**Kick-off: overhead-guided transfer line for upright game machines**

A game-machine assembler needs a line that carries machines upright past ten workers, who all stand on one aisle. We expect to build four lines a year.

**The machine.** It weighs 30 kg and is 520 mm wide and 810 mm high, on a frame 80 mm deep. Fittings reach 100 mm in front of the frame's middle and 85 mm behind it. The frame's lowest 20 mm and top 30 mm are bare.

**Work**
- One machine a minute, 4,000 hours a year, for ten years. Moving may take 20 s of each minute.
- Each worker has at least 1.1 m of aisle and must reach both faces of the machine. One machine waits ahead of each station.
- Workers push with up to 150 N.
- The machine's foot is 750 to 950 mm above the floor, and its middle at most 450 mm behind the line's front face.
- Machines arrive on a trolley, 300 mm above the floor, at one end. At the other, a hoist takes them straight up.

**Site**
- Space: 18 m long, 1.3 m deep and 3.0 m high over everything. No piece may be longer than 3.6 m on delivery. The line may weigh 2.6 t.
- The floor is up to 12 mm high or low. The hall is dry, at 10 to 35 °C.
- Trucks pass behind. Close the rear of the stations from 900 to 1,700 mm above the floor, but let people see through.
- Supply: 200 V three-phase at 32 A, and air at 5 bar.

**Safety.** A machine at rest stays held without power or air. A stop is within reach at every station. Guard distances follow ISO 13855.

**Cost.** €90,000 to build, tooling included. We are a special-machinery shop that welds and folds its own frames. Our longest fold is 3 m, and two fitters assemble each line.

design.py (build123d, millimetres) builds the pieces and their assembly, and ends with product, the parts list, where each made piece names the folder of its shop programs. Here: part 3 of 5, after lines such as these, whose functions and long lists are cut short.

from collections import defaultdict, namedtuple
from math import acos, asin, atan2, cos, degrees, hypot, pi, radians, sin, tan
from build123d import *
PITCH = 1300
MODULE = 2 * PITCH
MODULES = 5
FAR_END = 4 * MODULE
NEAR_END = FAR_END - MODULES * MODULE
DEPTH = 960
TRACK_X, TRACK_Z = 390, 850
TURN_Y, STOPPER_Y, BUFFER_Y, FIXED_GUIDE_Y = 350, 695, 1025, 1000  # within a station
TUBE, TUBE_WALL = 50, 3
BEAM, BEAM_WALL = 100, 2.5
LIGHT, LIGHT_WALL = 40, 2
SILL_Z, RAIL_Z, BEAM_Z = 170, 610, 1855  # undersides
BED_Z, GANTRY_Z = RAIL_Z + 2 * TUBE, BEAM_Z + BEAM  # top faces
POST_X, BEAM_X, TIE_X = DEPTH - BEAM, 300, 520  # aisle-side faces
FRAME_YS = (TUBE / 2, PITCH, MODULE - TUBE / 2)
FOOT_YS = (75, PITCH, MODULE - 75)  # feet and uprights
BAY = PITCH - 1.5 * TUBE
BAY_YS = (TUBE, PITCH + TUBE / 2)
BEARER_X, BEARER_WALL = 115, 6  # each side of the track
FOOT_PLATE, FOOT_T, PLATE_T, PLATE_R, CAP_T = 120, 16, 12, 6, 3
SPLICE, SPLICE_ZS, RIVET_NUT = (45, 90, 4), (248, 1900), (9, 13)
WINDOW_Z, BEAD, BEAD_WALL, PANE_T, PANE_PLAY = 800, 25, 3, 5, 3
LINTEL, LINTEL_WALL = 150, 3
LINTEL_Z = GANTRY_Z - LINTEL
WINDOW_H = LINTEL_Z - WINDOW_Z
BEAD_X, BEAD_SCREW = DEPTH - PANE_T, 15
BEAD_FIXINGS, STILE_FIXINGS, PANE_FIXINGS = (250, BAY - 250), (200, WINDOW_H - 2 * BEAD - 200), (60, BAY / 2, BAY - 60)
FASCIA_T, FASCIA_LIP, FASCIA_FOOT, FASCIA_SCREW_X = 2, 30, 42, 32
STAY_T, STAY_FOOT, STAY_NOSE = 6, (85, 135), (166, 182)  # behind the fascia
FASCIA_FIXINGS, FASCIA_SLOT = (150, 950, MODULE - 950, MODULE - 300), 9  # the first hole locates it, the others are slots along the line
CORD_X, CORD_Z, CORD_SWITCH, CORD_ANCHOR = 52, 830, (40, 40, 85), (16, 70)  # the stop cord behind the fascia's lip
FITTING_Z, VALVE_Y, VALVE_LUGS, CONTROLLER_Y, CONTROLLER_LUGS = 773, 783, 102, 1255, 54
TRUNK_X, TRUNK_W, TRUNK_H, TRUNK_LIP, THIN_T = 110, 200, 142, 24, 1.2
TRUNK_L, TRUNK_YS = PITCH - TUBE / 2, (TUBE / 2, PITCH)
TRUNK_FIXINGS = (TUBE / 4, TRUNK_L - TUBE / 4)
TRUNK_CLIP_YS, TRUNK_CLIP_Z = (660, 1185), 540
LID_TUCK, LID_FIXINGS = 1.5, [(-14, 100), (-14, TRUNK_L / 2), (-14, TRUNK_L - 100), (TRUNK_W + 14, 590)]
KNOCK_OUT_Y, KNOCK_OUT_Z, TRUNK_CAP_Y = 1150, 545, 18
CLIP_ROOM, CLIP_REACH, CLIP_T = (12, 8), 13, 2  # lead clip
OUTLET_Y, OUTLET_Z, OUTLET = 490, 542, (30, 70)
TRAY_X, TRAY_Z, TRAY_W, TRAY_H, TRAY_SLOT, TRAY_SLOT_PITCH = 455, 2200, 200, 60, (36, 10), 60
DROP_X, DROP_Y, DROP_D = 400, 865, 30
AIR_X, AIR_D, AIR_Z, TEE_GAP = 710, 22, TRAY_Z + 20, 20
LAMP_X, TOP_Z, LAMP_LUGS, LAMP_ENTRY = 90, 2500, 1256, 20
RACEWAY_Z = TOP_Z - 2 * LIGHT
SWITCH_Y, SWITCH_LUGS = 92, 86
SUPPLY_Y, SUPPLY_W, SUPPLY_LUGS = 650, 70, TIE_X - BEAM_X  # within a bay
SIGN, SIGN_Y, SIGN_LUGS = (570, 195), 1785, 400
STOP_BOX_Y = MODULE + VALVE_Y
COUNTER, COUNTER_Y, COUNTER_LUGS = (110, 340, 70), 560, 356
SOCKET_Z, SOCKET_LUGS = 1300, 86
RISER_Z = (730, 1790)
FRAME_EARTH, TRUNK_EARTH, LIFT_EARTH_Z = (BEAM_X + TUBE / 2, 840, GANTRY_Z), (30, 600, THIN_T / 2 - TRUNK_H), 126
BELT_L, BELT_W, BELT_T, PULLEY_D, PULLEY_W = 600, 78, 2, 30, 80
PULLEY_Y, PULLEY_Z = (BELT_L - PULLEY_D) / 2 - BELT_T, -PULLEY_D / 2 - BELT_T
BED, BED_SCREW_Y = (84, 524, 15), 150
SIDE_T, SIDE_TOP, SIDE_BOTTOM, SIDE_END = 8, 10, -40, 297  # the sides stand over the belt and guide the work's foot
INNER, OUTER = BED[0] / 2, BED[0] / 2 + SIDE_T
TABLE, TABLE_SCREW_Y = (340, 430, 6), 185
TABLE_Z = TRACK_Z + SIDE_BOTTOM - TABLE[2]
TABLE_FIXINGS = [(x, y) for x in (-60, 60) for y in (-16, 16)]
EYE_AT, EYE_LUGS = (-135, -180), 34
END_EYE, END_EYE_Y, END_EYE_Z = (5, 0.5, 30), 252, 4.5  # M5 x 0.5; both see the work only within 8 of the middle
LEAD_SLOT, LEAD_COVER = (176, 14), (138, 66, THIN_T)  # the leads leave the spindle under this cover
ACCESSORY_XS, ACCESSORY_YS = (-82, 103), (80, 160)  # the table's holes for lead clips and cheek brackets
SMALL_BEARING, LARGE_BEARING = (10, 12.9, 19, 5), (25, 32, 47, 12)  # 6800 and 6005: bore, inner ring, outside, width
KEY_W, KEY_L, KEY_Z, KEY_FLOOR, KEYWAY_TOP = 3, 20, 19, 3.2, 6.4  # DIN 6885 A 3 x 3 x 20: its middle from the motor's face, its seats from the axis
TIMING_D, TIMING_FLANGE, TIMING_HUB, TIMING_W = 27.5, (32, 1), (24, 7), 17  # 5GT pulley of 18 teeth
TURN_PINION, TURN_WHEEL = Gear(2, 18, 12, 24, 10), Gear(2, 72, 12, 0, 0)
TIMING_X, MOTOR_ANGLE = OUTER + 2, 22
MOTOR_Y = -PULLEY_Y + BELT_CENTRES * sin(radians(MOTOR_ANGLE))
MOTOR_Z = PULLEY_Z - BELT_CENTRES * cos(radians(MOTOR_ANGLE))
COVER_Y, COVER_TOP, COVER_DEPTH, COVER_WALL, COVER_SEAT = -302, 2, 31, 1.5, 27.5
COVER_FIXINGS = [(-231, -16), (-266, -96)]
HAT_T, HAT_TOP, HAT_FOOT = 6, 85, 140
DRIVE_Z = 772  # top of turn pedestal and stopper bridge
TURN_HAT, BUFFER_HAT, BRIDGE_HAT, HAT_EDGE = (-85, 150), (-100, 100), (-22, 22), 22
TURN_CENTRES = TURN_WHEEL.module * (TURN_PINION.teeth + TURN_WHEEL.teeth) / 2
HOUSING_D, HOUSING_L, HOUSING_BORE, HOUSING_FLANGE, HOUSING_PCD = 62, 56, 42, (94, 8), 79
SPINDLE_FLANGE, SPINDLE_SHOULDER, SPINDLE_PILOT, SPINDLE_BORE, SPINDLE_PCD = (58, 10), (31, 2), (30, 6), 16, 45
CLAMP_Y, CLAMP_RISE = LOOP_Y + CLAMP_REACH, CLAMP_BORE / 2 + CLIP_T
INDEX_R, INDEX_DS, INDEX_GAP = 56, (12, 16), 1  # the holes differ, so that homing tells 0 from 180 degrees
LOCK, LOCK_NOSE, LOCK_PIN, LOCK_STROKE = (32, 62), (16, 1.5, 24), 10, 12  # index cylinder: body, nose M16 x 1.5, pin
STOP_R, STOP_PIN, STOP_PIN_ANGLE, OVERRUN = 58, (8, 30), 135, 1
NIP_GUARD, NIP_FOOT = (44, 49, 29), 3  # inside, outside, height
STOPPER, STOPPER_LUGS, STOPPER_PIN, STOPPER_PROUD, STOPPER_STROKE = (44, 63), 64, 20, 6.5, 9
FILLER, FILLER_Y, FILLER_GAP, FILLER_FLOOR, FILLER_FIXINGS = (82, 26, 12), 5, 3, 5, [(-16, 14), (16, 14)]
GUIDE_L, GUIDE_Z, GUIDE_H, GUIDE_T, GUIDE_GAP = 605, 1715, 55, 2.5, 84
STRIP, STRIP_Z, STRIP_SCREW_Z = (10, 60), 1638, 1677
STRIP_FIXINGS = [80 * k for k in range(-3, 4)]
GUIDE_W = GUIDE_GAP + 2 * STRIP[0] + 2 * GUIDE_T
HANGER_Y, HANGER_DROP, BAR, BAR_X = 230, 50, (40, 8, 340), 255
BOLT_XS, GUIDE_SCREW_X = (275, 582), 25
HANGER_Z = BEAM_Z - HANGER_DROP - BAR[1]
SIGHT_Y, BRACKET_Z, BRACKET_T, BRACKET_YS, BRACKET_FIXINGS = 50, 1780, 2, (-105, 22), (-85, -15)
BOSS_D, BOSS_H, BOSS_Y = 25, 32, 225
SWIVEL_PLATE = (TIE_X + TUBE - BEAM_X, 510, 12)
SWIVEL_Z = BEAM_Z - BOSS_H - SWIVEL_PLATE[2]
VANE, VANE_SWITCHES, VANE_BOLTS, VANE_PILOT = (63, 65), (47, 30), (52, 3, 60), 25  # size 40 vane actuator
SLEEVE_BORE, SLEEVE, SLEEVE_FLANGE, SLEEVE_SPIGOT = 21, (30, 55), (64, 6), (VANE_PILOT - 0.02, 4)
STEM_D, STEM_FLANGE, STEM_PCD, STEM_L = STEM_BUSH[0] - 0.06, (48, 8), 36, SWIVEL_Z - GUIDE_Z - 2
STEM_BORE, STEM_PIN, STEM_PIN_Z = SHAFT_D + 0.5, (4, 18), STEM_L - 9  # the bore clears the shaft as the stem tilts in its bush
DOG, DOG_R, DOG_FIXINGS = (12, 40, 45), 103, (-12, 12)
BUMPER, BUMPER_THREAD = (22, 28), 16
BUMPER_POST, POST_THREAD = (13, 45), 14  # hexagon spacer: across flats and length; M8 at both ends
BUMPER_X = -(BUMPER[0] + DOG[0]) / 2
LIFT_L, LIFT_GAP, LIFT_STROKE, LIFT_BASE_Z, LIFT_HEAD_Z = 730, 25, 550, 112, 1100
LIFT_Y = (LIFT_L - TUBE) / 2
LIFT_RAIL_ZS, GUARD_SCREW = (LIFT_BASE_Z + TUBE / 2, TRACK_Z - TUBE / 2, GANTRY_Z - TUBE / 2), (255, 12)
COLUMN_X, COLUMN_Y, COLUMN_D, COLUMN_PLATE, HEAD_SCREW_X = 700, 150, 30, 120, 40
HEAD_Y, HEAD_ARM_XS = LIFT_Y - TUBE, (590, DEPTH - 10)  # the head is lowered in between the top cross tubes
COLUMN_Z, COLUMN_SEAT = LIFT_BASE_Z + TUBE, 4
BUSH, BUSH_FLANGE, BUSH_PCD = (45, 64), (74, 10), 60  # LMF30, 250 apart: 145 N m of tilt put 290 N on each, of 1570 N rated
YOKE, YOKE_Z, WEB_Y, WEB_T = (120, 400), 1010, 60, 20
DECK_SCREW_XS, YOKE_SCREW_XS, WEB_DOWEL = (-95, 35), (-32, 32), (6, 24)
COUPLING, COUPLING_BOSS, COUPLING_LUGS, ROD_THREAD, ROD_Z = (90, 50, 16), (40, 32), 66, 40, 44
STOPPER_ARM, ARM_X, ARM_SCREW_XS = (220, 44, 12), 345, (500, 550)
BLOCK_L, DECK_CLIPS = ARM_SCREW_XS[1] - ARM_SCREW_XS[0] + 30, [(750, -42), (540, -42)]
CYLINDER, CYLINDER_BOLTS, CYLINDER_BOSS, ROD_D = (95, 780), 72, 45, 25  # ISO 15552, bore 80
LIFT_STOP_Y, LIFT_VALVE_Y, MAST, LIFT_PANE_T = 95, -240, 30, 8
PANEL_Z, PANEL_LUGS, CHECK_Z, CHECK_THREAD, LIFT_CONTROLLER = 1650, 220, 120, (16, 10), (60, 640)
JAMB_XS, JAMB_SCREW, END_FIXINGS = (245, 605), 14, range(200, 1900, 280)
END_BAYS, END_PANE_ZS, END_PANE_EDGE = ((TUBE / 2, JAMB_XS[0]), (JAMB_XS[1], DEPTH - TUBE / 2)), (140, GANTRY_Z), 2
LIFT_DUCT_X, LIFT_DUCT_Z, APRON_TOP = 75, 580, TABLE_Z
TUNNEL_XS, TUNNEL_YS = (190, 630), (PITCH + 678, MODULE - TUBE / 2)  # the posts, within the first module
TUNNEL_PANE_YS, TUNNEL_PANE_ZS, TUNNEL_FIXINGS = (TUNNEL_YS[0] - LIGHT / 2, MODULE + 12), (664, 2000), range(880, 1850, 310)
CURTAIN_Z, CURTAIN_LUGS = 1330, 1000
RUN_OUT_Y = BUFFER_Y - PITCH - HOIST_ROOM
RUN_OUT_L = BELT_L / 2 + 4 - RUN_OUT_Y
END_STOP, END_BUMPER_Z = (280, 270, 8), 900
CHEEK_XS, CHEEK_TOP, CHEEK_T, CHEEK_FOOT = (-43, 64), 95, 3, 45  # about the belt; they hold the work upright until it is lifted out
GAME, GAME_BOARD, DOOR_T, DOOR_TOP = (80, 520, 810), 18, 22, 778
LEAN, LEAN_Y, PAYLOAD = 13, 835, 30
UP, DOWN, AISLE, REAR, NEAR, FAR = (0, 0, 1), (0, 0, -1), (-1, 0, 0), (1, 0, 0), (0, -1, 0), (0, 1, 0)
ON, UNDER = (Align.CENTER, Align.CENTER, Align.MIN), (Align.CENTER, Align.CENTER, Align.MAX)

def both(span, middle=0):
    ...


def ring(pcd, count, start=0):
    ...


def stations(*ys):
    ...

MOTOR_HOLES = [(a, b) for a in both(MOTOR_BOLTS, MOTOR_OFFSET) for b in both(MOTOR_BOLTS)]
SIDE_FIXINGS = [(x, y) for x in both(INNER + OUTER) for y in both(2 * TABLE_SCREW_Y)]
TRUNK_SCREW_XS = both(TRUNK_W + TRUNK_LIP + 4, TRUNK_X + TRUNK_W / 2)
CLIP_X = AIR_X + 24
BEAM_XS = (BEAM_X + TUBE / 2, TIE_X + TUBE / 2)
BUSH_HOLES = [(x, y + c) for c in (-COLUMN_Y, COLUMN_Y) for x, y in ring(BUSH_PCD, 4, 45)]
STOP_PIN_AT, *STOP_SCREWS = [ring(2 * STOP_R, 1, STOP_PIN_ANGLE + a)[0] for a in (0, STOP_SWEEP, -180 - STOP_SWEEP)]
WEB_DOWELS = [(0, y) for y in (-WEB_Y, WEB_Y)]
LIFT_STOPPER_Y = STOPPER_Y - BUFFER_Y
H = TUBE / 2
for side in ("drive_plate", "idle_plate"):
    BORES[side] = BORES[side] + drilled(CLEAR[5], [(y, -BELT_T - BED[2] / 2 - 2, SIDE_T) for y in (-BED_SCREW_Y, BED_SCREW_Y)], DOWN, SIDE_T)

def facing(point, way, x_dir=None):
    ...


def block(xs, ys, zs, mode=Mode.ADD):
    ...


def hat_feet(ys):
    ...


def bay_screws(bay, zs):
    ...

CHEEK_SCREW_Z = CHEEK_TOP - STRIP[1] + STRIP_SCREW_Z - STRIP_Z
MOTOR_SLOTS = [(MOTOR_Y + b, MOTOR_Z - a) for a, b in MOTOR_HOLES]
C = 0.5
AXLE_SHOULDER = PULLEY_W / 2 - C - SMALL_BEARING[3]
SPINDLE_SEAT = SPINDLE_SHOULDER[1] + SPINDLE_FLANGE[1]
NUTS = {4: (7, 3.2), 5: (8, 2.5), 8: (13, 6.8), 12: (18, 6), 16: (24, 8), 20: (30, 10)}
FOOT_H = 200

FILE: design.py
def make_game_chassis():
    with BuildPart() as p:
        block((-20, GAME[0] / 2), both(GAME[1] - 2 * GAME_BOARD), (80, GAME[2] - GAME_BOARD))
        block((-50, -20), (-225, -150), (440, 680))
        block((-45, -20), (-90, 150), (500, 640))
        block((-58, -20), (50, 100), (100, 330))
        block((-38, -20), (-150, 200), (655, 680))
        for z in range(460, 670, 40):
            block((-56, -50), (-220, -155), (z, z + 8))
    return p.part


def make_game_tank():
    with BuildPart() as p:
        block((-85, -20), (-90, 225), (700, 770))
        block((-82, -23), (-87, 222), (715, 770), Mode.SUBTRACT)
    return p.part


def make_game_corner_plate():
    with BuildPart() as p:
        block(both(60), (-GAME[1] / 2 - 1, 45 - GAME[1] / 2), (GAME[2] - 60, GAME[2] + 1))
        Box(*GAME, align=ON, mode=Mode.SUBTRACT)
    return p.part


def make_game_case(wide, high, deep):
    with BuildPart() as p:
        block((-20 - deep, -20), both(wide), both(high))
        with Locations(Plane.YZ.offset(-20 - deep)), GridLocations(wide / 3.5, high / 2.5, 3, 2):
            Box(wide / 6, high / 5, 5, align=UNDER)
    return p.part


# ---- Putting it together
PLACES, BODIES = defaultdict(list), defaultdict(list, frame=[])
JOINS, JOINTS, STOPS, COUPLES, DRIVES, TOOLS, CABLES = [], [], [], [], [], [], []


class Stage:
    """One place of assembly: it names each copy, and keeps its place, its body and its step."""

    def __init__(self, origin, body="frame"):
        self.origin, self.body, self.steps = Vector(origin), body, []

    def at(self, x=0, y=0, z=0):
        return tuple(self.origin + Vector(x, y, z))

    def copy(self, piece, place=(0, 0, 0), body=None):
        PLACES[piece].append(Location(self.origin) * (place if isinstance(place, Location) else Location(place)))
        name = f"{piece}-{len(PLACES[piece])}"
        BODIES[body or self.body].append(name)
        return name

    def step(self, names, way, travel=60):
        self.steps.append({"put": names, "from": way, "travel": travel})
        return names

    def put(self, piece, places, way=UP, travel=60, body=None):
        return self.step([self.copy(piece, p, body) for p in places], way, travel)

    def one(self, piece, place=(0, 0, 0), way=UP, travel=60, body=None):
        return self.put(piece, [place], way, travel, body)[0]

    def screw(self, piece, points, way, body=None, travel=None):
        return self.put(piece, [facing(p, way) for p in points], way, travel or float(piece.split("x")[-1]) + 8, body)

    def mount(self, stage, name, way=UP, travel=100):
        self.steps.append({"group": name, "steps": stage.steps})
        self.step(["@" + name], way, travel)

    def by(self, **how):
        """Gives the last step another way in than one straight move."""
        self.steps[-1] = {"put": self.steps[-1]["put"], **how}

    def cable(self, d, finish, *corners):
        """Straight runs with bends of four diameters' radius. Corners are (x, y, z), or (x, y, z, body) where the cable moves with that body,
        or (x, y, z, body, radius) for a wider bend."""
        spots, bodies = [Vector(self.at(*p[:3])) for p in corners], [p[3] if len(p) > 3 else "frame" for p in corners]
        runs = [b - a for a, b in zip(spots, spots[1:])]
        radii = [p[4] if len(p) > 4 else 4 * d for p in corners[1:-1]]
        needs = [0, *(r * tan(radians(a.get_angle(b)) / 2) + 1 for r, a, b in zip(radii, runs, runs[1:])), 0]
        room = [min(1, 0.98 * run.length / (a + b + 1)) for run, a, b in zip(runs, needs, needs[1:])]
        through = [[bodies[0], tuple(spots[0])]]
        for k in range(1, len(runs)):
            for side, way in ((-1, runs[k - 1].normalized()), (1, runs[k].normalized())):
                through.append([bodies[k], tuple(spots[k] + way * side * needs[k] * min(room[k - 1:k + 1])), tuple(way)])
        CABLES.append({"d": d, "finish": finish, "through": through + [[bodies[-1], tuple(spots[-1])]]})


def join(how, first, second):
    """Joins copy to copy, or each of a list to one copy."""
    first = [first] if isinstance(first, str) else first
    JOINS.extend([a, b, how] for a, b in zip(first, [second] * len(first) if isinstance(second, str) else second))


def joint(name, kind, on, at, axis, **more):
    JOINTS.append({"name": name, "type": kind, "on": on, "moves": name, "at": at, "axis": axis, **more})


def drive(name, by, rated, peak, speed, brake=False):
    DRIVES.append({"joint": name, "by": by, "rated": rated, "peak": peak, "speed": speed, "brake": brake})


def flat(point, way=REAR):
    """Stands a plate upright across x, with its own x up."""
    return facing(point, way, UP)


def bearing(s, size, place, way, shaft, housing, inner_body, outer_body):
    """With no housing named, the outer ring floats in its seat."""
    rings = s.step([s.copy(f"Bearing {size} inner", place, inner_body), s.copy(f"Bearing {size} outer", place, outer_body)], way, 80)
    join("press", rings, [seat for seat in (shaft, housing) if seat])


def set_screw(s, hub, z, body):
    """It bears on the key and only keeps the hub in place. Like every screw on a moving part, it goes in with thread locker."""
    seat = hub * facing((KEY_FLOOR + KEY_W + 6, 0, z), REAR)
    s.one("Set screw M4x6", seat, tuple(seat.z_axis.direction), 12, body)


def coming(piece):
    return f"{piece}-{len(PLACES[piece]) + 1}"


# 60 W at 3000 rpm, 1:30: N m and degrees a second at its shaft. A belt pulls 325 N; slipping under stopped work of 30 kg asks 244.
GEARMOTOR = {"rated": 5.2, "peak": 6, "speed": 600}
TURN_SPEED = 75


def end_eyes(s, ys):
    s.put("End eye", [facing((INNER + C, y, END_EYE_Z), AISLE) for y in ys], REAR)
    s.screw("Thin nut M5x0.5", [(OUTER, y, END_EYE_Z) for y in ys], REAR, travel=40)


def photo_eye(s):
    s.one("Photo eye", (*EYE_AT, SIDE_BOTTOM))
    s.screw("Button screw M4x8", [(EYE_AT[0], v, SIDE_BOTTOM + 2) for v in both(EYE_LUGS, EYE_AT[1])], UP)


def centring_eyes(s):
    """The photo eye slows the belt and the end eyes stop it; the table turns only while both see the work."""
    photo_eye(s)
    end_eyes(s, both(2 * END_EYE_Y))
    clips = [(ACCESSORY_XS[0], -ACCESSORY_YS[0]), *((ACCESSORY_XS[1], y) for y in both(2 * ACCESSORY_YS[1]))]
    s.put("Lead clip", [Pos(x, y, SIDE_BOTTOM) * Rot(0, 0, 180) for x, y in clips])
    s.screw("Button screw M4x8", [(x, y, SIDE_BOTTOM + CLIP_T) for x, y in clips], UP)

def conveyor(host, y, name, body="frame", sensors=photo_eye):
    """A belt conveyor, built on the bench and screwed to its pedestal, turn wheel or carriage."""
    s = Stage(host.at(TRACK_X, y, TRACK_Z), body)
    head, tail, rotor = f"{name} belt", f"{name} tail", f"{name} belt motor"
    side = lambda x: facing((x, 0, 0), REAR, FAR)
    pulley_at = lambda x, toward=NEAR: facing((x, -PULLEY_Y, PULLEY_Z), AISLE, toward)
    shaft_at = lambda x, toward=NEAR: facing((x, MOTOR_Y, MOTOR_Z), AISLE, toward)
    side_screws = lambda x: [(x, v, -BELT_T - BED[2] / 2 - 2) for v in (-BED_SCREW_Y, BED_SCREW_Y)]

    r = Stage(s.at(0, PULLEY_Y, PULLEY_Z), body)
    roller = r.one("Tail roller", side(0), body=tail)
    axle = r.one("Tail axle", side(0), REAR, 100)
    for sign, way in ((1, REAR), (-1, AISLE)):
        bearing(r, 6800, facing((sign * AXLE_SHOULDER, 0, 0), way), way, axle, roller, body, tail)

    plate = s.one("Drive plate", side(-OUTER))
    s.one("Belt bed", (0, -BED[1] / 2, -BELT_T - BED[2] / 2), REAR)
    s.mount(r, f"{name} tail roller", REAR)
    s.screw("Button screw M5x16", side_screws(-OUTER), AISLE)
    bearing(s, 6900, pulley_at(-INNER), REAR, coming("Head pulley"), plate, head, body)
    pulley = s.one("Head pulley", pulley_at(0), REAR, body=head)
    bearing(s, 6800, pulley_at(INNER + SMALL_BEARING[3]), REAR, pulley, None, head, body)
    belt = s.one("Green belt" if name in GREEN_BELTS else "Belt", way=REAR, travel=100)
    s.one("Idle plate", side(INNER), REAR)
    s.screw("Button screw M5x16", side_screws(OUTER), REAR)
    s.screw("Cap screw M4x20", [(x, SIDE_END, PULLEY_Z) for x in both(INNER + OUTER)], FAR)
    motor = s.step([s.copy("Gearmotor", shaft_at(-INNER, DOWN)), s.copy("Gearmotor shaft", shaft_at(-INNER), rotor)], REAR, 130)
    s.screw("Button screw M4x16", [(-OUTER, *p) for p in MOTOR_SLOTS], AISLE)
    join("press", s.one("Key", pulley_at(-INNER - KEY_Z), NEAR, body=head), pulley)
    t, hubs = Stage(s.origin, body), ((shaft_at(-TIMING_X), rotor), (pulley_at(-TIMING_X), head))
    wheels = [t.one("Timing pulley", hub, AISLE, body=shaft) for hub, shaft in hubs]
    timing_belt = t.one("Timing belt", pulley_at(-TIMING_X, (0, MOTOR_Y + PULLEY_Y, MOTOR_Z - PULLEY_Z)))
    t.by(in_place="wound")  # over the flanges while the loose pulleys touch; then all three slide onto the keys together
    s.mount(t, f"{name} timing drive", AISLE)
    for hub, shaft in hubs:
        set_screw(s, hub, TIMING_HUB[1] / 2, shaft)
    s.one("Gear cover", side(-OUTER), AISLE)
    s.screw("Cap screw M4x35", [(-OUTER - COVER_SEAT, *p) for p in COVER_FIXINGS], AISLE)
    s.one("Table", (0, 0, TABLE_Z - TRACK_Z), DOWN, 80)
    s.screw("Button screw M4x16", [(x, v, TABLE_Z - TRACK_Z) for x, v in SIDE_FIXINGS], DOWN)
    sensors(s)
    host.mount(s, f"{name} conveyor")
    screw, z = "Cap screw M5x12", TABLE_Z + TABLE[2]
    if sensors is centring_eyes:
        host.one("Lead cover", (TRACK_X, y, z), REAR, TABLE[0], body)
        screw, z = "Cap screw M5x16", z + LEAD_COVER[2]
    host.screw(screw, [(TRACK_X + x, y + v, z) for x, v in TABLE_FIXINGS], UP, body, 70)

    joint(head, "hinge", body, s.at(0, -PULLEY_Y, PULLEY_Z), REAR)
    joint(tail, "hinge", body, r.at(), REAR)
    joint(rotor, "hinge", body, s.at(-INNER, MOTOR_Y, MOTOR_Z), REAR)
    COUPLES.append({"follows": rotor, "drive": head, "between": wheels, "belt": timing_belt})
    COUPLES.append({"follows": tail, "drive": head, "between": [roller, pulley], "belt": belt})
    drive(head, motor, **GEARMOTOR)
    if body != "frame":
        TOOLS.append({"on": plate, "at": s.at(), "payload_kg": PAYLOAD})


def pedestal(host, y, ys):
    host.screw("Cap screw M6x12", [(TRACK_X + x, y + v, BED_Z + HAT_T) for x, v in hat_feet(ys)], UP)


def turntable(host, y, k):
    """A sprung pin locks it at 0 and 180 degrees; just beyond each, a dowel meets a stop screw."""
    s, name, rotor, index = Stage(host.at(TRACK_X, y)), f"turntable {k}", f"turntable {k} motor", f"index pin {k}"
    top, under = DRIVE_Z + HOUSING_FLANGE[1], DRIVE_Z - HAT_T
    spin_to = (cos(radians(90 + 180 / TURN_PINION.teeth)), sin(radians(90 + 180 / TURN_PINION.teeth)), 0)
    pinion_at = facing((0, TURN_CENTRES, TABLE_Z - 1), DOWN, spin_to)
    s.one("Turn pedestal", (0, 0, BED_Z))
    s.one("Bearing housing", (0, 0, top), travel=70)
    s.screw("Button screw M5x16", [(x, v, top) for x, v in ring(HOUSING_PCD, 3, 90)], UP)
    bench = Stage(s.at(z=top), name)
    spindle = bench.one("Spindle")
    bearing(bench, 6005, (0, 0, -LARGE_BEARING[3]), DOWN, spindle, None, name, "frame")
    s.mount(bench, f"{name} spindle")
    s.one("Bearing spacer", (0, 0, top - HOUSING_L + LARGE_BEARING[3]), DOWN, body=name)
    bearing(s, 6005, (0, 0, top - HOUSING_L), DOWN, spindle, None, name, "frame")
    s.one("Lock nut KM5", (0, 0, top - HOUSING_L), DOWN, body=name)
    motor = s.step([s.copy("Gearmotor", facing((0, TURN_CENTRES, under), UP, FAR)), s.copy("Gearmotor shaft", facing((0, TURN_CENTRES, under), UP, spin_to), rotor)], DOWN, 100)
    s.screw("Button screw M4x16", [(b, TURN_CENTRES + a, DRIVE_Z) for a, b in MOTOR_HOLES[:2]], UP)
    s.one("Proximity switch", (0, -INDEX_R, top + SPINDLE_SEAT - INDEX_GAP), DOWN, 90)
    s.screw("Thin nut M12x1", [(0, -INDEX_R, under)], DOWN, travel=70)
    lock = s.step([s.copy("Index cylinder", (-INDEX_R, 0, under)), s.copy("Index pin", (-INDEX_R, 0, under), index)], DOWN, 100)
    stops = s.screw("Cap screw M8x10", [(x, v, DRIVE_Z) for x, v in STOP_SCREWS], UP)
    anvil = Stage(s.origin, name)  # the wheel lies on its top face, and the dowel is pressed in until it is flush with it
    wheel = anvil.one("Turn wheel", (0, 0, top + SPINDLE_SEAT))
    dog = anvil.one("Dowel 8x30", (*STOP_PIN_AT, TABLE_Z - STOP_PIN[1]), DOWN)
    join("press", dog, wheel)
    s.mount(anvil, f"{name} wheel")
    s.screw("Cap screw M5x20", [(x, v, TABLE_Z) for x, v in ring(SPINDLE_PCD, 3, 90)], UP, name)
    pinion = s.one("Turn pinion", pinion_at, body=rotor)
    set_screw(s, pinion_at, TURN_PINION.width + TURN_PINION.hub_l / 2, rotor)
    s.one("Nip guard", (0, TURN_CENTRES, DRIVE_Z))
    s.screw("Button screw M4x16", [(b, TURN_CENTRES + a, DRIVE_Z + NIP_FOOT) for a, b in MOTOR_HOLES[2:]], UP)
    host.mount(s, f"{name} drive")
    pedestal(host, y, TURN_HAT)
    clamp = facing((TRACK_X + BEARER_X, y + CLAMP_Y, BED_Z - TUBE), DOWN, NEAR)
    host.one("Lead clamp", clamp, DOWN)  # closed on the untwisted leads with the table at half its turn
    host.screw("Button screw M4x8", [(clamp * Pos(0, 0, CLIP_T)).position], DOWN)
    joint(index, "slide", "frame", s.at(-INDEX_R, 0, under), DOWN, range=[0, LOCK_STROKE])
    drive(index, lock, 165, 165, 60)
    ends = [-OVERRUN, 180 + OVERRUN]
    joint(name, "hinge", "frame", s.at(z=top), DOWN, range=ends, after={index: LOCK_STROKE})
    STOPS.extend({"joint": name, "at": angle, "between": [dog, stop]} for angle, stop in zip(ends, stops))
    joint(rotor, "hinge", "frame", s.at(0, TURN_CENTRES, under), DOWN)
    ratio = TURN_WHEEL.teeth / TURN_PINION.teeth
    COUPLES.append({"follows": rotor, "drive": name, "ratio": -ratio, "between": [pinion, wheel]})
    drive(name, motor, GEARMOTOR["rated"] * ratio, GEARMOTOR["peak"] * ratio, TURN_SPEED)
    conveyor(host, y, name, name, centring_eyes)


def stopper(host, y, name, body="frame"):
    place, top = (TRACK_X, y, DRIVE_Z), DRIVE_Z + STOPPER[1]
    unit = host.step([host.copy("Stopper", place, body), host.copy("Stopper pin", place, name)], UP, 100)
    host.screw("Cap screw M6x16", [(x, y, DRIVE_Z + 8) for x in both(STOPPER_LUGS, TRACK_X)], UP, body)
    host.one("Gap filler", (TRACK_X, y, top), body=body)
    host.screw("Cap screw M4x10", [(TRACK_X + x, y + v, top + FILLER_FLOOR) for x, v in FILLER_FIXINGS], UP, body)
    joint(name, "slide", body, host.at(TRACK_X, y, top), DOWN, range=[0, STOPPER_STROKE])
    drive(name, unit, 260, 260, 45)  # 5 bar on 648 mm2 pull 324 N, less about 60 of the spring


def guide(origin, body):
    """A channel with its two strips; the origin is the middle of its top."""
    s = Stage(origin, body)
    s.one("Guide channel")
    for sign in (-1, 1):
        turn = Rot(0, 0, 90 - 90 * sign)
        s.one("Guide strip", turn * Pos((GUIDE_GAP + STRIP[0]) / 2, (STRIP[0] - GUIDE_L) / 2, STRIP_Z + STRIP[1] / 2 - GUIDE_Z), DOWN)
        s.screw("Tapping screw 3.5x9.5", [(sign * GUIDE_W / 2, y, STRIP_SCREW_Z - GUIDE_Z) for y in STRIP_FIXINGS], (sign, 0, 0))
    return s


def carried_guide(host, y, body):
    s = guide(host.at(TRACK_X, y, GUIDE_Z), body)
    s.put("Carrier bar", [(BAR_X - TRACK_X, v, BAR[1] / 2) for v in both(2 * HANGER_Y)])
    s.screw("Button screw M5x10", [(x, v, -GUIDE_T) for x in both(2 * GUIDE_SCREW_X) for v in both(2 * HANGER_Y)], DOWN)
    return s


def fixed_guide(host, y, name):
    """Four bolts set its height; nuts lock them to the bars and to the hanger plates."""
    b = Stage(host.at(TRACK_X, y + SIGHT_Y, BRACKET_Z))
    b.one("Sensor bracket", (BEAM_X + TUBE - TRACK_X, 0, 0))
    b.one("Barrel sensor", facing((0, 0, -38), DOWN), DOWN)
    b.screw("Thin nut M12x1", [(0, 0, 0)], DOWN, travel=50)
    b.screw("Thin nut M12x1", [(0, 0, BRACKET_T)], UP, travel=50)
    host.mount(b, f"{name} sensor", DOWN, 130)
    host.screw("Button screw M4x8", [(BEAM_X + TUBE + BRACKET_T, y + SIGHT_Y + v, BEAM_Z + H) for v in BRACKET_FIXINGS], REAR)
    s = carried_guide(host, y, "frame")
    bolts = lambda z: [(x - TRACK_X, v, z) for x in BOLT_XS for v in both(2 * HANGER_Y)]
    s.screw("Hanger bolt M8x100", bolts(0), DOWN)
    s.screw("Nut M8", bolts(BAR[1]), UP, travel=110)
    s.screw("Nut M8", bolts(HANGER_Z - GUIDE_Z - NUTS[8][1]), UP, travel=40)
    host.mount(s, name, DOWN)


def bumpers(s, points, way, reach, stud="Stud M8x80"):
    """Rubber stops on studs, locked by a nut; their tips stand out by reach from the points on the plate's face."""
    out = lambda length, sign: [facing(Vector(p) + Vector(way) * length, Vector(way) * sign) for p in points]
    s.put(stud, out(reach - BUMPER[1] + BUMPER_THREAD, 1), way, 40)
    s.screw("Nut M8", points, way, travel=70)
    return s.put("Rubber stop", out(reach, -1), way, 30)


def swivel_guide(host, y, name):
    """With work in it both chambers are vented, and the guide follows the table. Air only holds it on a stop, or brings it back empty."""
    s, top = Stage(host.at(TRACK_X, y)), SWIVEL_Z + SWIVEL_PLATE[2]
    place = facing((0, 0, top), DOWN, REAR)
    s.one("Swivel plate", (0, 0, SWIVEL_Z))
    unit = s.step([s.copy("Vane actuator", place), s.copy("Vane shaft", place, name)], UP)
    sleeve = s.one("Stem sleeve", (0, 0, SWIVEL_Z), DOWN)
    join("press", s.one("Stem bush", (0, 0, SWIVEL_Z - SLEEVE[1]), DOWN), sleeve)
    s.screw("Cap screw M5x25", [(x, v, SWIVEL_Z - SLEEVE_FLANGE[1]) for x, v in ring(*VANE_BOLTS)], DOWN)
    s.one("Valve", (90, 0, top))
    s.screw("Button screw M4x8", [(90, v, top + 2) for v in both(VALVE_LUGS)], UP)
    posts = lambda z: [(BUMPER_X, v, z) for v in (DOG_R, -DOG_R)]
    s.screw("Buffer post", posts(SWIVEL_Z), DOWN, travel=40)
    stops = s.put("Rubber stop", posts(SWIVEL_Z - BUMPER_POST[1] - BUMPER[1]), DOWN, 30)
    stem = s.one("Swivel stem", (0, 0, GUIDE_Z), DOWN, 100, name)
    join("press", s.one("Dowel 4x18", facing((-STEM_PIN[1] / 2, 0, GUIDE_Z + STEM_PIN_Z), REAR), REAR, 40, name), stem)
    host.mount(s, f"{name} mount", DOWN)
    host.screw("Cap screw M8x25", [(x, v, SWIVEL_Z) for x in BEAM_XS for v in both(2 * BOSS_Y, y)], DOWN)
    g = guide(s.at(z=GUIDE_Z), name)
    dog = g.one("Swivel dog", (0, DOG_R, 0))
    g.screw("Button screw M5x10", [(0, DOG_R + v, -GUIDE_T) for v in DOG_FIXINGS], DOWN)
    host.mount(g, f"{name} guide", DOWN)
    host.screw("Button screw M5x10", [(TRACK_X + x, y + v, GUIDE_Z - GUIDE_T) for x, v in ring(STEM_PCD, 3, 90)], DOWN, name)
    joint(name, "hinge", "frame", s.at(z=top), DOWN, range=[0, 180])
    STOPS.extend({"joint": name, "at": angle, "between": [dog, stop]} for angle, stop in zip((0, 180), stops))
    drive(name, unit, 3.7, 3.7, 180)


def feet(s, points, z):
    s.put("Thin nut M16", [facing((x, y, z), DOWN) for x, y in points], DOWN)
    s.put("Levelling foot", [(x, y, 0) for x, y in points], DOWN, FOOT_H)


def splice_nuts(s, y, front, rear=None):
    for x, way, tube, zs in ((0, AISLE, front, SPLICE_ZS[:1]), (DEPTH, REAR, rear, SPLICE_ZS)):
        if tube:
            join("crimp", s.put("Rivet nut M6", [facing((x, y, z), way) for z in zs], way), tube)


def plugs(s, size, points, way, tubes):
    join("press", s.put(f"Tube plug {size}", [facing(p, way, REAR if way == UP else UP) for p in points], way), tubes)


def tunnel_frame(s, bearers, cross):
    (front, back), (mouth, end), z = TUNNEL_XS, TUNNEL_YS, RAIL_Z + TUBE
    sill = s.one("Tunnel sill", (front - LIGHT / 2, mouth, z - LIGHT / 2), DOWN)
    spots = [(front, mouth), (back, mouth), (front, end)]
    posts = s.put("Tunnel post", [Pos(x, y, z) * Rot(0, 0, 180 * (x == back)) for x, y in spots])
    join("weld", bearers, sill)
    join("weld", posts, [sill, sill, cross])
    plugs(s, 40, [(x, y, BEAM_Z) for x, y in spots], UP, posts)


def run_out_frame(s, bearers):
    arms = s.put("Outfeed bearer", [(x, -RUN_OUT_L, BED_Z - H) for x in both(2 * BEARER_X, TRACK_X)], NEAR)
    join("weld", arms, bearers)
    join("weld", arms, s.one("End stop", facing((TRACK_X, -RUN_OUT_L, BED_Z - TUBE), NEAR, REAR), NEAR))


def module_frame(y0):
    """Fillet-welded in a jig and painted, with the earth stud masked; plugs, rivet nuts and feet follow."""
    s = Stage((0, y0, 0))
    across = lambda x, z, ys=FRAME_YS: [(x, y, z) for y in ys]
    sills = s.put("Sill", [(x, 0, SILL_Z + H) for x in (H, POST_X - H)])
    lower = s.put("Lower cross", across(TUBE, SILL_Z + H))
    for sill, x in zip(sills, (H, POST_X - H)):
        join("weld", lower, sill)
        places = [Pos(x, y, SILL_Z - FOOT_T / 2) * Rot(0, 0, 180 * (y > PITCH)) * Pos(0, -FOOT_YS[0], 0) for y in FOOT_YS]
        join("weld", s.put("Foot plate", places, DOWN), sill)
    legs = s.put("Leg", [Pos(p) * Rot(0, 0, 180 * (p[1] == PITCH)) for p in across(H, SILL_Z + TUBE)])
    posts = s.put("Post", across(POST_X + BEAM / 2, SILL_Z), REAR)
    rails = s.put("Rail", [(x, 0, RAIL_Z + H) for x in (H, POST_X - H)])
    upper = s.put("Upper cross", across(TUBE, RAIL_Z + H))
    for members, *runs in ((legs, sills[0], rails[0]), (posts, sills[1], rails[1]), (upper, *rails)):
        for run in runs:
            join("weld", members, run)
    bearers = s.put("Bearer", [(x, 0, BED_Z - H) for x in both(2 * BEARER_X, TRACK_X)])
    for bearer in bearers:
        join("weld", upper, bearer)
    join("weld", s.put("Fascia stay", [facing((0, y + STAY_T / 2, RAIL_Z + TUBE), NEAR, REAR) for y in FRAME_YS]), upper)
    if y0 == NEAR_END:
        run_out_frame(s, bearers)
    if y0 + MODULE == FAR_END:
        tunnel_frame(s, bearers, upper[2])
    caps = s.put("Post cap", across(POST_X + BEAM / 2, GANTRY_Z - CAP_T))
    join("weld", caps, posts)
    z = BEAM_Z + BEAM / 2
    ledges = s.put("Window rail", across(DEPTH - H, WINDOW_Z - BEAM / 2, BAY_YS), REAR)
    heads = s.put("Lintel", across(DEPTH - H, LINTEL_Z + LINTEL / 2, BAY_YS), REAR)
    arms = s.put("Arm", across(BEAM_X + TUBE, z), AISLE)
    ties = s.put("Gantry tie", across(BEAM_XS[1], z, BAY_YS), travel=120)
    for members, ends in ((ledges, posts), (heads, posts), (ties, arms)):
        join("weld", members, ends[:2])
        join("weld", members, ends[1:])
    beam = s.one("Gantry beam", (BEAM_XS[0], 0, z), AISLE)
    join("weld", arms, beam)
    join("weld", arms, posts)
    join("weld", beam, s.one("Earth stud", FRAME_EARTH))
    hangers, bosses = stations(*both(2 * HANGER_Y, FIXED_GUIDE_Y)), stations(*both(2 * BOSS_Y, TURN_Y))
    stubs = []
    for x, above in zip(BEAM_XS, (beam, [ties[0]] * 2 + [ties[1]] * 2)):
        join("weld", s.put("Boss", across(x, BEAM_Z - BOSS_H, bosses), DOWN), above)
        stubs += s.put("Hanger stub", across(x, BEAM_Z - HANGER_DROP, hangers), DOWN)
        join("weld", stubs[-4:], above)
    join("weld", stubs, s.put("Hanger plate", across(BAR_X, HANGER_Z + BAR[1] / 2, hangers), DOWN) * 2)
    uprights = s.put("Upright", across(BEAM_XS[0], GANTRY_Z, FOOT_YS))
    tray_legs = s.put("Tray leg", across(DEPTH - H, GANTRY_Z, FOOT_YS))
    tray_arms = s.put("Tray arm", across(BEAM_XS[0] + LIGHT / 2, TRAY_Z - LIGHT / 2, FOOT_YS))
    lamp_arms = s.put("Lamp arm", across(0, TOP_Z - LIGHT / 2, FOOT_YS))
    raceway = s.one("Raceway", (LAMP_X, 0, RACEWAY_Z + LIGHT / 2), DOWN)
    for first, second in ((uprights, beam), (tray_legs, [heads[0], caps[1], heads[1]]), (tray_arms, tray_legs), (tray_arms, uprights),
                          (lamp_arms, uprights), (lamp_arms, raceway)):
        join("weld", first, second)
    plugs(s, 40, across(0, TOP_Z - LIGHT / 2, FOOT_YS), AISLE, lamp_arms)
    for k in (2,) if y0 == NEAR_END else (0, 2):
        splice_nuts(s, FRAME_YS[k], legs[k], posts[k])
    feet(s, [(x, y) for x in (H, POST_X - H) for y in FOOT_YS], SILL_Z - FOOT_T)
    return s


def windows(s):
    x = BEAD_X - BEAD_SCREW
    s.put("Window bead", [facing((BEAD_X, y + v, z), way, AISLE) for y in BAY_YS for v, z, way in ((0, WINDOW_Z, FAR), (BAY, LINTEL_Z, NEAR))], REAR)
    s.put("Window stile", [facing((BEAD_X, y + v, z), way, AISLE) for y in BAY_YS for v, z, way in ((0, LINTEL_Z - BEAD, DOWN), (BAY, WINDOW_Z + BEAD, UP))], REAR)
    for z, way in ((WINDOW_Z + BEAD_WALL, UP), (LINTEL_Z - BEAD_WALL, DOWN)):
        s.screw("Button screw M4x8", [(x, y + v, z) for y in BAY_YS for v in BEAD_FIXINGS], way, travel=45)
    for v, way in ((BEAD_WALL, FAR), (BAY - BEAD_WALL, NEAR)):
        s.screw("Button screw M4x8", [(x, y + v, WINDOW_Z + BEAD + z) for y in BAY_YS for z in STILE_FIXINGS], way, travel=45)
    s.put("Window pane", [flat((BEAD_X, y + BAY / 2, WINDOW_Z + WINDOW_H / 2)) for y in BAY_YS], REAR)
    s.screw("Button screw M4x10", [(DEPTH, y + v, z) for y in BAY_YS for v in PANE_FIXINGS for z in (WINDOW_Z + BEAD_SCREW, LINTEL_Z - BEAD_SCREW)], REAR)


def fitting(s, piece, place, lugs, *parts):
    """A bought case on two screws; parts are the (piece, place on the case) that come with it."""
    way = tuple(place.z_axis.direction)
    s.step([s.copy(piece, place)] + [s.copy(part, place * Location(at)) for part, at in parts], way)
    s.screw("Button screw M4x8", [(place * Pos(0, y, 2)).position for y in both(lugs)], way, travel=115)


def fascia(host, m):
    s = Stage(host.origin)
    s.one("Fascia", (0, 0, RAIL_Z + TUBE))
    s.put("Zone controller", [facing((FASCIA_T, y, FITTING_Z), REAR, DOWN) for y in stations(CONTROLLER_Y)], REAR)
    s.screw("Button screw M4x8", [(0, y, FITTING_Z) for y in stations(*both(CONTROLLER_LUGS, CONTROLLER_Y))], AISLE)
    s.put("Valve", [flat((FASCIA_T, y, FITTING_Z)) for y in stations(VALVE_Y)], REAR)
    for y in stations(VALVE_Y):
        boxed = host.origin.Y + y == STOP_BOX_Y
        if boxed:
            s.step([s.copy("Stop box", flat((0, y, FITTING_Z), AISLE)), s.copy("Stop button", flat((-66, y, FITTING_Z), AISLE))], AISLE)
        s.screw("Button screw M4x10", [(-2 * boxed, v, FITTING_Z) for v in both(VALVE_LUGS, y)], AISLE)
        s.screw("Nut M4", [(FASCIA_T + 2, v, FITTING_Z) for v in both(VALVE_LUGS, y)], REAR, travel=40)
    host.mount(s, f"fascia {m}", AISLE)
    host.screw("Button screw M5x10", [(FASCIA_SCREW_X, y, RAIL_Z + TUBE + FASCIA_T) for y in FASCIA_FIXINGS], UP)


def trunking(s):
    """Lids, end caps and grommets close it; it opens only with a driver."""
    for y in TRUNK_YS:
        t = Stage(s.at(TRUNK_X, y, RAIL_Z))
        trough = t.one("Trunking")
        join("weld", trough, t.one("Earth stud", TRUNK_EARTH))
        t.cable(4, EARTH, (24, OUTLET_Y + 25, OUTLET_Z - RAIL_Z), (50, OUTLET_Y + 35, -90), (TRUNK_EARTH[0], TRUNK_EARTH[1] - 6, TRUNK_EARTH[2] + 4))
        for end, v, way, grommet in ((NEAR_END, TRUNK_CAP_Y, NEAR, "Blind grommet"), (FAR_END, TRUNK_L - TRUNK_CAP_Y, FAR, "Grommet")):
            if abs(t.origin.Y + v - end) < TUBE:
                cap = t.one("Trunking cap", facing((TRUNK_W / 2, v, 0), way, (-way[1], 0, 0)), way)
                join("weld", cap, trough)
                join("snap", t.one(grommet, facing((TRUNK_W / 2, v, KNOCK_OUT_Z - RAIL_Z), way), way), cap)
        grommet = "Grommet" if t.origin.Y == PITCH else "Blind grommet"
        join("snap", t.one(grommet, facing((TRUNK_W - THIN_T, KNOCK_OUT_Y, KNOCK_OUT_Z - RAIL_Z), REAR), REAR), trough)
        join("snap", t.one("Outlet", flat((0, OUTLET_Y, OUTLET_Z - RAIL_Z), AISLE), AISLE), trough)
        clips = lambda x: [(x, v, TRUNK_CLIP_Z - RAIL_Z) for v in TRUNK_CLIP_YS]
        t.screw("Button screw M4x8", clips(0), AISLE)
        t.put("Lead clip", [facing(p, REAR, DOWN) for p in clips(THIN_T)], REAR)
        t.screw("Nut M4", clips(THIN_T + CLIP_T), REAR, travel=40)
        s.mount(t, f"fitted {trough}", DOWN)
    s.screw("Button screw M5x10", [(x, y + v, RAIL_Z - THIN_T) for x in TRUNK_SCREW_XS for y in TRUNK_YS for v in TRUNK_FIXINGS], DOWN, travel=170)
    s.put("Trunking lid", [(TRUNK_X, y, RAIL_Z) for y in TRUNK_YS])
    s.by(path=[[260, 0, 0], [0, 0, -200]])
    s.screw("Tapping screw 3.5x9.5", [(TRUNK_X + x, y + v, RAIL_Z + THIN_T) for y in TRUNK_YS for x, v in LID_FIXINGS], UP)


def tunnel(s):
    """A pane on the aisle side and a curtain across the mouth."""
    x = TUNNEL_XS[0] - LIGHT / 2 - LIFT_PANE_T
    s.one("Tunnel pane", facing((x, 0, 0), REAR, FAR))
    s.by(path=[[0, 0, 200], [-300, 0, 0]])
    s.screw("Button screw M4x16", [(x, y, z) for y in TUNNEL_YS for z in TUNNEL_FIXINGS], AISLE)
    for post, way in zip(TUNNEL_XS, (REAR, AISLE)):
        face = post + way[0] * LIGHT / 2
        s.one("Light curtain", facing((face, TUNNEL_YS[0], CURTAIN_Z), way, FAR), NEAR)
        s.screw("Button screw M4x8", [(face + 2 * way[0], TUNNEL_YS[0], z) for z in both(CURTAIN_LUGS, CURTAIN_Z)], way)


def run_out(s):
    """A last belt beyond the top guides, from which the finished work is lifted straight up."""
    s.one("Buffer pedestal", (TRACK_X, RUN_OUT_Y, BED_Z))
    pedestal(s, RUN_OUT_Y, BUFFER_HAT)
    conveyor(s, RUN_OUT_Y, "run-out", sensors=lambda bench: end_eyes(bench, [-END_EYE_Y]))
    for x, turn, way, foot in zip(CHEEK_XS, (Rot(0, 0, 180), Rot(0, 0, 0)), (AISLE, REAR), ACCESSORY_XS):
        c, back, ys = Stage(s.at(TRACK_X + x, RUN_OUT_Y, TRACK_Z)), way[0] * STRIP[0], [side * y for y in ACCESSORY_YS for side in (-1, 1)]
        c.one("Guide strip", turn * Pos(STRIP[0] / 2, (STRIP[0] - GUIDE_L) / 2, CHEEK_TOP - STRIP[1] / 2))
        c.put("Cheek bracket", [Pos(back, y, SIDE_BOTTOM) * turn for y in both(sum(ACCESSORY_YS))], way)
        c.screw("Tapping screw 3.5x9.5", [(back + way[0] * CHEEK_T, y, CHEEK_SCREW_Z) for y in ys], way)
        s.mount(c, f"cheek at {x}")
        s.screw("Button screw M4x10", [(TRACK_X + foot, RUN_OUT_Y + y, TRACK_Z + SIDE_BOTTOM + CHEEK_T) for y in ys], UP)
    bumpers(s, [(TRACK_X, -RUN_OUT_L, END_BUMPER_Z)], FAR, RUN_OUT_L + RUN_OUT_Y - GAME[1] / 2, "Stud M8x40")


def cord_end(s, piece, stay_y, way):
    s.one(piece, facing((CORD_X, stay_y + way[1] * STAY_T / 2, CORD_Z), way, REAR))
    s.screw("Cap screw M8x16", [(CORD_X, stay_y - way[1] * STAY_T / 2, CORD_Z)], (0, -way[1], 0))


def services(s):
    join("glue", s.one("Riser duct", (POST_X, PITCH, RISER_Z[0]), AISLE), f"Post-{len(PLACES['Post']) - 1}")
    tray = s.one("Cable tray", (TRAY_X, 0, TRAY_Z))
    s.screw("Button screw M4x8", [(TRAY_X, y, TRAY_Z + THIN_T) for y in FOOT_YS], UP)
    join("snap", s.one("Grommet", (DROP_X, DROP_Y, TRAY_Z)), tray)
    clips = s.put("Pipe clip", [(AIR_X, y, AIR_Z) for y in FOOT_YS])
    s.screw("Button screw M4x10", [(CLIP_X, y, TRAY_Z + 4) for y in FOOT_YS], UP)
    pipe = s.one("Air pipe", (AIR_X, TEE_GAP / 2, AIR_Z), NEAR, MODULE)
    join("clamp", clips, pipe)
    join("press", s.one("Air tee", (AIR_X, MODULE, AIR_Z), FAR), pipe)  # push-in fittings hold by a toothed collet and seal by an O-ring
    for y, bay in zip(stations(0), BAY_YS):
        lamp = (LAMP_X, y + PITCH / 2, RACEWAY_Z)
        join("snap", s.one("Lamp grommet", facing((*lamp[:2], RACEWAY_Z + LIGHT_WALL), DOWN), DOWN), f"Raceway-{len(PLACES['Raceway'])}")
        s.step([s.copy("Lamp fitting", lamp), s.copy("Lamp tube", lamp)], DOWN)
        s.screw("Button screw M4x8", [(LAMP_X, v, RACEWAY_Z - 2) for v in both(LAMP_LUGS, lamp[1])], DOWN, travel=100)
        fitting(s, "Switch box", flat((BEAM_X, y + SWITCH_Y, BEAM_Z + BEAM / 2), AISLE), SWITCH_LUGS, ("Release knob", (0, 0, 0)))
        fitting(s, "Power supply", facing((sum(BEAM_XS) / 2, bay + SUPPLY_Y, GANTRY_Z), UP, FAR), SUPPLY_LUGS)
    if s.origin.Y == MODULE:
        s.one("Sign", (LAMP_X, SIGN_Y, RACEWAY_Z + LIGHT))
        s.screw("Button screw M4x8", [(LAMP_X, y, RACEWAY_Z + LIGHT + 2) for y in both(SIGN_LUGS, SIGN_Y)], UP)
    if s.origin.Y == 2 * MODULE:
        fitting(s, "Counter box", flat((BEAM_X, COUNTER_Y, BEAM_Z + BEAM / 2), AISLE), COUNTER_LUGS)
        s.cable(4, GREY, (265, COUNTER_Y, BEAM_Z + (BEAM + COUNTER[0]) / 2), (265, COUNTER_Y, 1995), (372, COUNTER_Y, 1995), (372, BAY_YS[0] + SUPPLY_Y - SUPPLY_W / 2, 1995))
    if s.origin.Y == 0:
        fitting(s, "Post socket", facing((POST_X + BEAM / 2 - 15, MODULE - TUBE, SOCKET_Z), NEAR, REAR), SOCKET_LUGS)


def module(m):
    """Modules and stations are numbered along the flow, from the far end."""
    s = Stage((0, FAR_END - m * MODULE, 0))
    s.mount(module_frame(s.origin.Y), f"frame {m}")
    trunking(s)
    if m == 1:
        tunnel(s)
        cord_end(s, "Cord anchor", FRAME_YS[2], NEAR)
    for y, k in zip(stations(0), (2 * m, 2 * m - 1)):
        for piece, v, ys in (("Stopper bridge", STOPPER_Y, BRIDGE_HAT), ("Buffer pedestal", BUFFER_Y, BUFFER_HAT)):
            s.one(piece, (TRACK_X, y + v, BED_Z))
            pedestal(s, y + v, ys)
        conveyor(s, y + BUFFER_Y, f"buffer {k}")
        stopper(s, y + STOPPER_Y, f"stopper {k}")
        turntable(s, y + TURN_Y, k)
        swivel_guide(s, y + TURN_Y, f"swivel {k}")
        fixed_guide(s, y + FIXED_GUIDE_Y, f"fixed guide {k}")
    fascia(s, m)
    if m == MODULES:
        cord_end(s, "Cord switch", FRAME_YS[0], FAR)
        run_out(s)
        wire_run_out(s)
    windows(s)
    services(s)
    wire_module(s, m)
    return s

def lift_frame(y0):
    s, xs, ys = Stage((0, y0, 0)), (H, DEPTH - H), (-LIFT_Y, LIFT_Y)
    outward = lambda x, y, z: Pos(x, y, z) * Rot(0, 0, 180 * (x > H))
    posts = [s.put("Lift post", [outward(x, y, LIFT_BASE_Z) for y in ys]) for x in xs[:1]]
    join("weld", posts[0], s.one("Lift duct", (LIFT_DUCT_X, -LIFT_L / 2, LIFT_DUCT_Z), REAR))
    crosses = [s.put("Lift cross", [(TUBE, y, z) for y in ys], REAR) for z in LIFT_RAIL_ZS[::2]]
    posts.append(s.put("Lift post", [outward(xs[1], y, LIFT_BASE_Z) for y in ys], REAR))
    for x, pair, way in zip(xs, posts, (AISLE, REAR)):
        rails = s.put("Lift rail", [outward(x, 0, z) * Pos(0, H - LIFT_Y, 0) for z in LIFT_RAIL_ZS], way)
        for post in pair:
            join("weld", rails, post)
        for members in (*crosses, s.put("Lift foot plate", [(x, y - H, LIFT_BASE_Z - FOOT_T / 2) for y in ys], DOWN)):
            join("weld", members, pair)
    arm_ends = lambda x: [(x, y, LIFT_HEAD_Z - H) for y in both(2 * HEAD_Y)]
    arms = s.put("Lift arm", arm_ends(HEAD_ARM_XS[0]), AISLE)
    for k, way in enumerate((NEAR, FAR)):
        jambs = s.put("Lift jamb", [Pos(x, ys[k], LIFT_BASE_Z + TUBE) * Rot(0, 0, 180 * (way == NEAR)) for x in JAMB_XS], way)
        for pair in crosses:
            join("weld", jambs, pair[k])
        join("weld", [jambs[1], posts[1][k]], arms[k])
    join("weld", crosses[0], s.one("Lift base", (COLUMN_X, 0, COLUMN_Z - PLATE_T)))
    join("weld", posts[0][1], s.one("Earth stud", facing((H, LIFT_L / 2, LIFT_EARTH_Z), FAR), FAR))
    plugs(s, 50, [(x, y, GANTRY_Z) for x in xs for y in ys], UP, posts[0] + posts[1])
    for x, way in zip(HEAD_ARM_XS, (AISLE, REAR)):
        plugs(s, 50, arm_ends(x), way, arms)
    join("glue", s.one("Riser duct", Pos(TUBE, LIFT_Y, RISER_Z[0]) * Rot(0, 0, 180), REAR), posts[0][1])
    splice_nuts(s, ys[0], posts[0][0], posts[1][0])
    splice_nuts(s, ys[1], posts[0][1])
    feet(s, [(x, y) for x in xs for y in ys], LIFT_BASE_Z - FOOT_T)
    return s


def bushed_plate(origin, name, piece, z, way):
    s, face = Stage(origin, name), z + PLATE_T * (way == UP)
    s.one(piece, (0, 0, z))
    s.put("Ball bushing", [facing((0, y, face), way, REAR) for y in both(2 * COLUMN_Y)], way)
    s.screw("Cap screw M6x20", [(x, y, face + way[2] * BUSH_FLANGE[1]) for x, y in BUSH_HOLES], way)
    return s


def carriage(origin, name):
    """Dowelled and screwed, so that no weld draws the seats out of line."""
    under = TABLE_Z - PLATE_T
    s = bushed_plate(origin, name, "Carriage deck", under, UP)
    dowels = lambda z: s.put("Dowel 6x24", [(x, y, z - WEB_DOWEL[1] / 2) for x, y in WEB_DOWELS])
    lower = dowels(TABLE_Z)
    webs = s.put("Carriage web", [facing((0, y + WEB_T / 2, TABLE_Z), NEAR, REAR) for y in both(2 * WEB_Y)])
    s.screw("Cap screw M8x25", [(x, y, under) for x in DECK_SCREW_XS for y in both(2 * WEB_Y)], DOWN)
    join("press", lower + dowels(YOKE_Z), webs * 2)
    s.mount(bushed_plate(origin, name, "Carriage yoke", YOKE_Z, DOWN), f"{name} yoke")
    s.screw("Cap screw M8x25", [(x, y, YOKE_Z + PLATE_T) for x in YOKE_SCREW_XS for y in both(2 * WEB_Y)], UP)
    s.one("Stopper block", ((sum(ARM_SCREW_XS) - BLOCK_L) / 2 - COLUMN_X, LIFT_STOPPER_Y, (under + DRIVE_Z) / 2), DOWN)
    s.one("Stopper arm", (ARM_X - COLUMN_X, LIFT_STOPPER_Y, DRIVE_Z - STOPPER_ARM[2] / 2), DOWN)
    s.screw("Cap screw M8x45", [(x - COLUMN_X, LIFT_STOPPER_Y, DRIVE_Z - STOPPER_ARM[2]) for x in ARM_SCREW_XS], DOWN)
    s.put("Lead clip", [facing((x - COLUMN_X, y, under), DOWN, FAR) for x, y in DECK_CLIPS], DOWN)
    s.screw("Button screw M4x10", [(x - COLUMN_X, y, under - CLIP_T) for x, y in DECK_CLIPS], DOWN)
    return s


def lift_guards(s):
    for x, way in ((0, AISLE), (DEPTH, REAR)):
        for piece, t, length, (z0, z1) in (("Lift panel", FASCIA_T, 8, LIFT_RAIL_ZS[:2]), ("Lift pane", LIFT_PANE_T, 16, LIFT_RAIL_ZS[1:])):
            wired = (piece, way) == ("Lift panel", REAR)
            g = Stage(s.origin) if wired else s
            g.one(piece, flat((x, 0, (z0 + z1) / 2), way), way)
            if wired:
                g.one("Zone controller", facing((x, *LIFT_CONTROLLER), AISLE, DOWN), AISLE)
                g.screw("Button screw M4x8", [(x + t, y, LIFT_CONTROLLER[1]) for y in both(CONTROLLER_LUGS, LIFT_CONTROLLER[0])], way)
                s.mount(g, "lift control panel", way)
            s.screw(f"Button screw M4x{length}", [(x + t * way[0], y, z) for y in both(2 * GUARD_SCREW[0]) for z in (z0 + GUARD_SCREW[1], z1 - GUARD_SCREW[1])], way)
    for y, way in zip(both(LIFT_L), (NEAR, FAR)):
        for piece, bay in zip(("Narrow end pane", "Wide end pane"), END_BAYS):
            s.one(piece, facing((0, y + LIFT_PANE_T * (way == FAR), 0), NEAR, REAR), way)
            s.screw("Button screw M4x16", [(x, y + LIFT_PANE_T * way[1], z) for x, z in bay_screws(bay, END_FIXINGS[::2])], way)
    s.one("Lift apron", facing((0, -LIFT_L / 2, 0), NEAR, REAR), NEAR)
    s.screw("Button screw M4x8", [(x, -LIFT_L / 2 - FASCIA_T, z) for x, z in bay_screws(JAMB_XS, END_FIXINGS[:3])], NEAR)


def lift(y0, name):
    """Air raises it and its weight lowers it. The holding valve keeps the air under the piston, and the rod lock opens only on its pressure switch."""
    s, columns = Stage((0, y0, 0)), both(2 * COLUMN_Y)
    deck_z, yoke_top, head_top = TABLE_Z - PLATE_T, YOKE_Z + PLATE_T, LIFT_HEAD_Z + PLATE_T
    s.mount(lift_frame(y0), f"{name} frame")
    low = bumpers(s, [(COLUMN_X, y, COLUMN_Z) for y in both(2 * LIFT_STOP_Y)], UP, deck_z - LIFT_STROKE - COLUMN_Z)
    s.put("Guide shaft", [(COLUMN_X, y, COLUMN_Z - COLUMN_SEAT) for y in columns])
    s.mount(carriage(s.at(COLUMN_X), name), f"{name} carriage")
    s.by(path=[[0, 0, 400], [0, TUBE, 0], [0, 0, 850]])

    h = Stage(s.at(COLUMN_X))
    h.one("Lift head", (0, 0, LIFT_HEAD_Z))
    unit = h.step([h.copy("Lift cylinder", (0, 0, head_top)), h.copy("Lift rod", (0, 0, yoke_top + ROD_Z), name)], UP, 130)
    h.screw("Cap screw M10x25", [(x, y, LIFT_HEAD_Z) for x in both(CYLINDER_BOLTS) for y in both(CYLINDER_BOLTS)], DOWN)
    h.one("Thin nut M20x1.5", (0, 0, yoke_top + COUPLING_BOSS[1]), DOWN, body=name)
    h.one("Floating joint", (0, 0, yoke_top), DOWN, body=name)
    high = bumpers(h, [(0, y, LIFT_HEAD_Z) for y in both(2 * LIFT_STOP_Y)], DOWN, LIFT_HEAD_Z - yoke_top)
    h.one("Holding valve", flat((0, -CYLINDER[0] / 2, head_top + CHECK_Z), NEAR), NEAR)
    for piece, y in (("Lift valve", LIFT_VALVE_Y), ("Valve", -LIFT_VALVE_Y)):
        fitting(h, piece, facing((0, y, head_top), UP, FAR), VALVE_LUGS)
    s.mount(h, f"{name} head", travel=950)
    s.screw("Cap screw M10x25", [(COLUMN_X, y, head_top) for y in columns], UP)
    s.screw("Cap screw M10x25", [(COLUMN_X, y, COLUMN_Z - PLATE_T) for y in columns], DOWN)
    s.screw("Cap screw M6x20", [(x, y, head_top) for x in both(2 * HEAD_SCREW_X, COLUMN_X) for y in both(2 * HEAD_Y)], UP)
    s.screw("Cap screw M10x25", [(x, 0, YOKE_Z) for x in both(COUPLING_LUGS, COLUMN_X)], DOWN, name)
    joint(name, "slide", "frame", s.at(COLUMN_X, 0, YOKE_Z), DOWN, range=[0, LIFT_STROKE])
    STOPS.extend([{"joint": name, "at": 0, "between": ["Carriage yoke-1", high[0]]}, {"joint": name, "at": LIFT_STROKE, "between": ["Carriage deck-1", low[0]]}])
    drive(name, unit, 1360, 1360, 200, brake=True)
    conveyor(s, 0, name, name)
    stopper(s, LIFT_STOPPER_Y, f"{name} stopper", name)

    masts = lambda z: [(BOLT_XS[1], y, z) for y in both(2 * HANGER_Y)]
    s.put("Lift mast", masts(TABLE_Z), body=name)
    s.screw("Cap screw M8x25", masts(deck_z), DOWN, name)
    s.mount(carried_guide(s, 0, name), f"{name} guide")
    s.screw("Cap screw M8x25", masts(GUIDE_Z + BAR[1]), UP, name)
    lift_guards(s)
    fitting(s, "Operator panel", facing((0, -LIFT_Y, PANEL_Z), AISLE, NEAR), PANEL_LUGS, ("Panel stop button", (0, -55, 80)))
    fitting(s, "Air unit", facing((DEPTH, -LIFT_Y, PANEL_Z), REAR, FAR), PANEL_LUGS)
    wire_lift(s, name)
    pipe_lift(s, name)
    return s
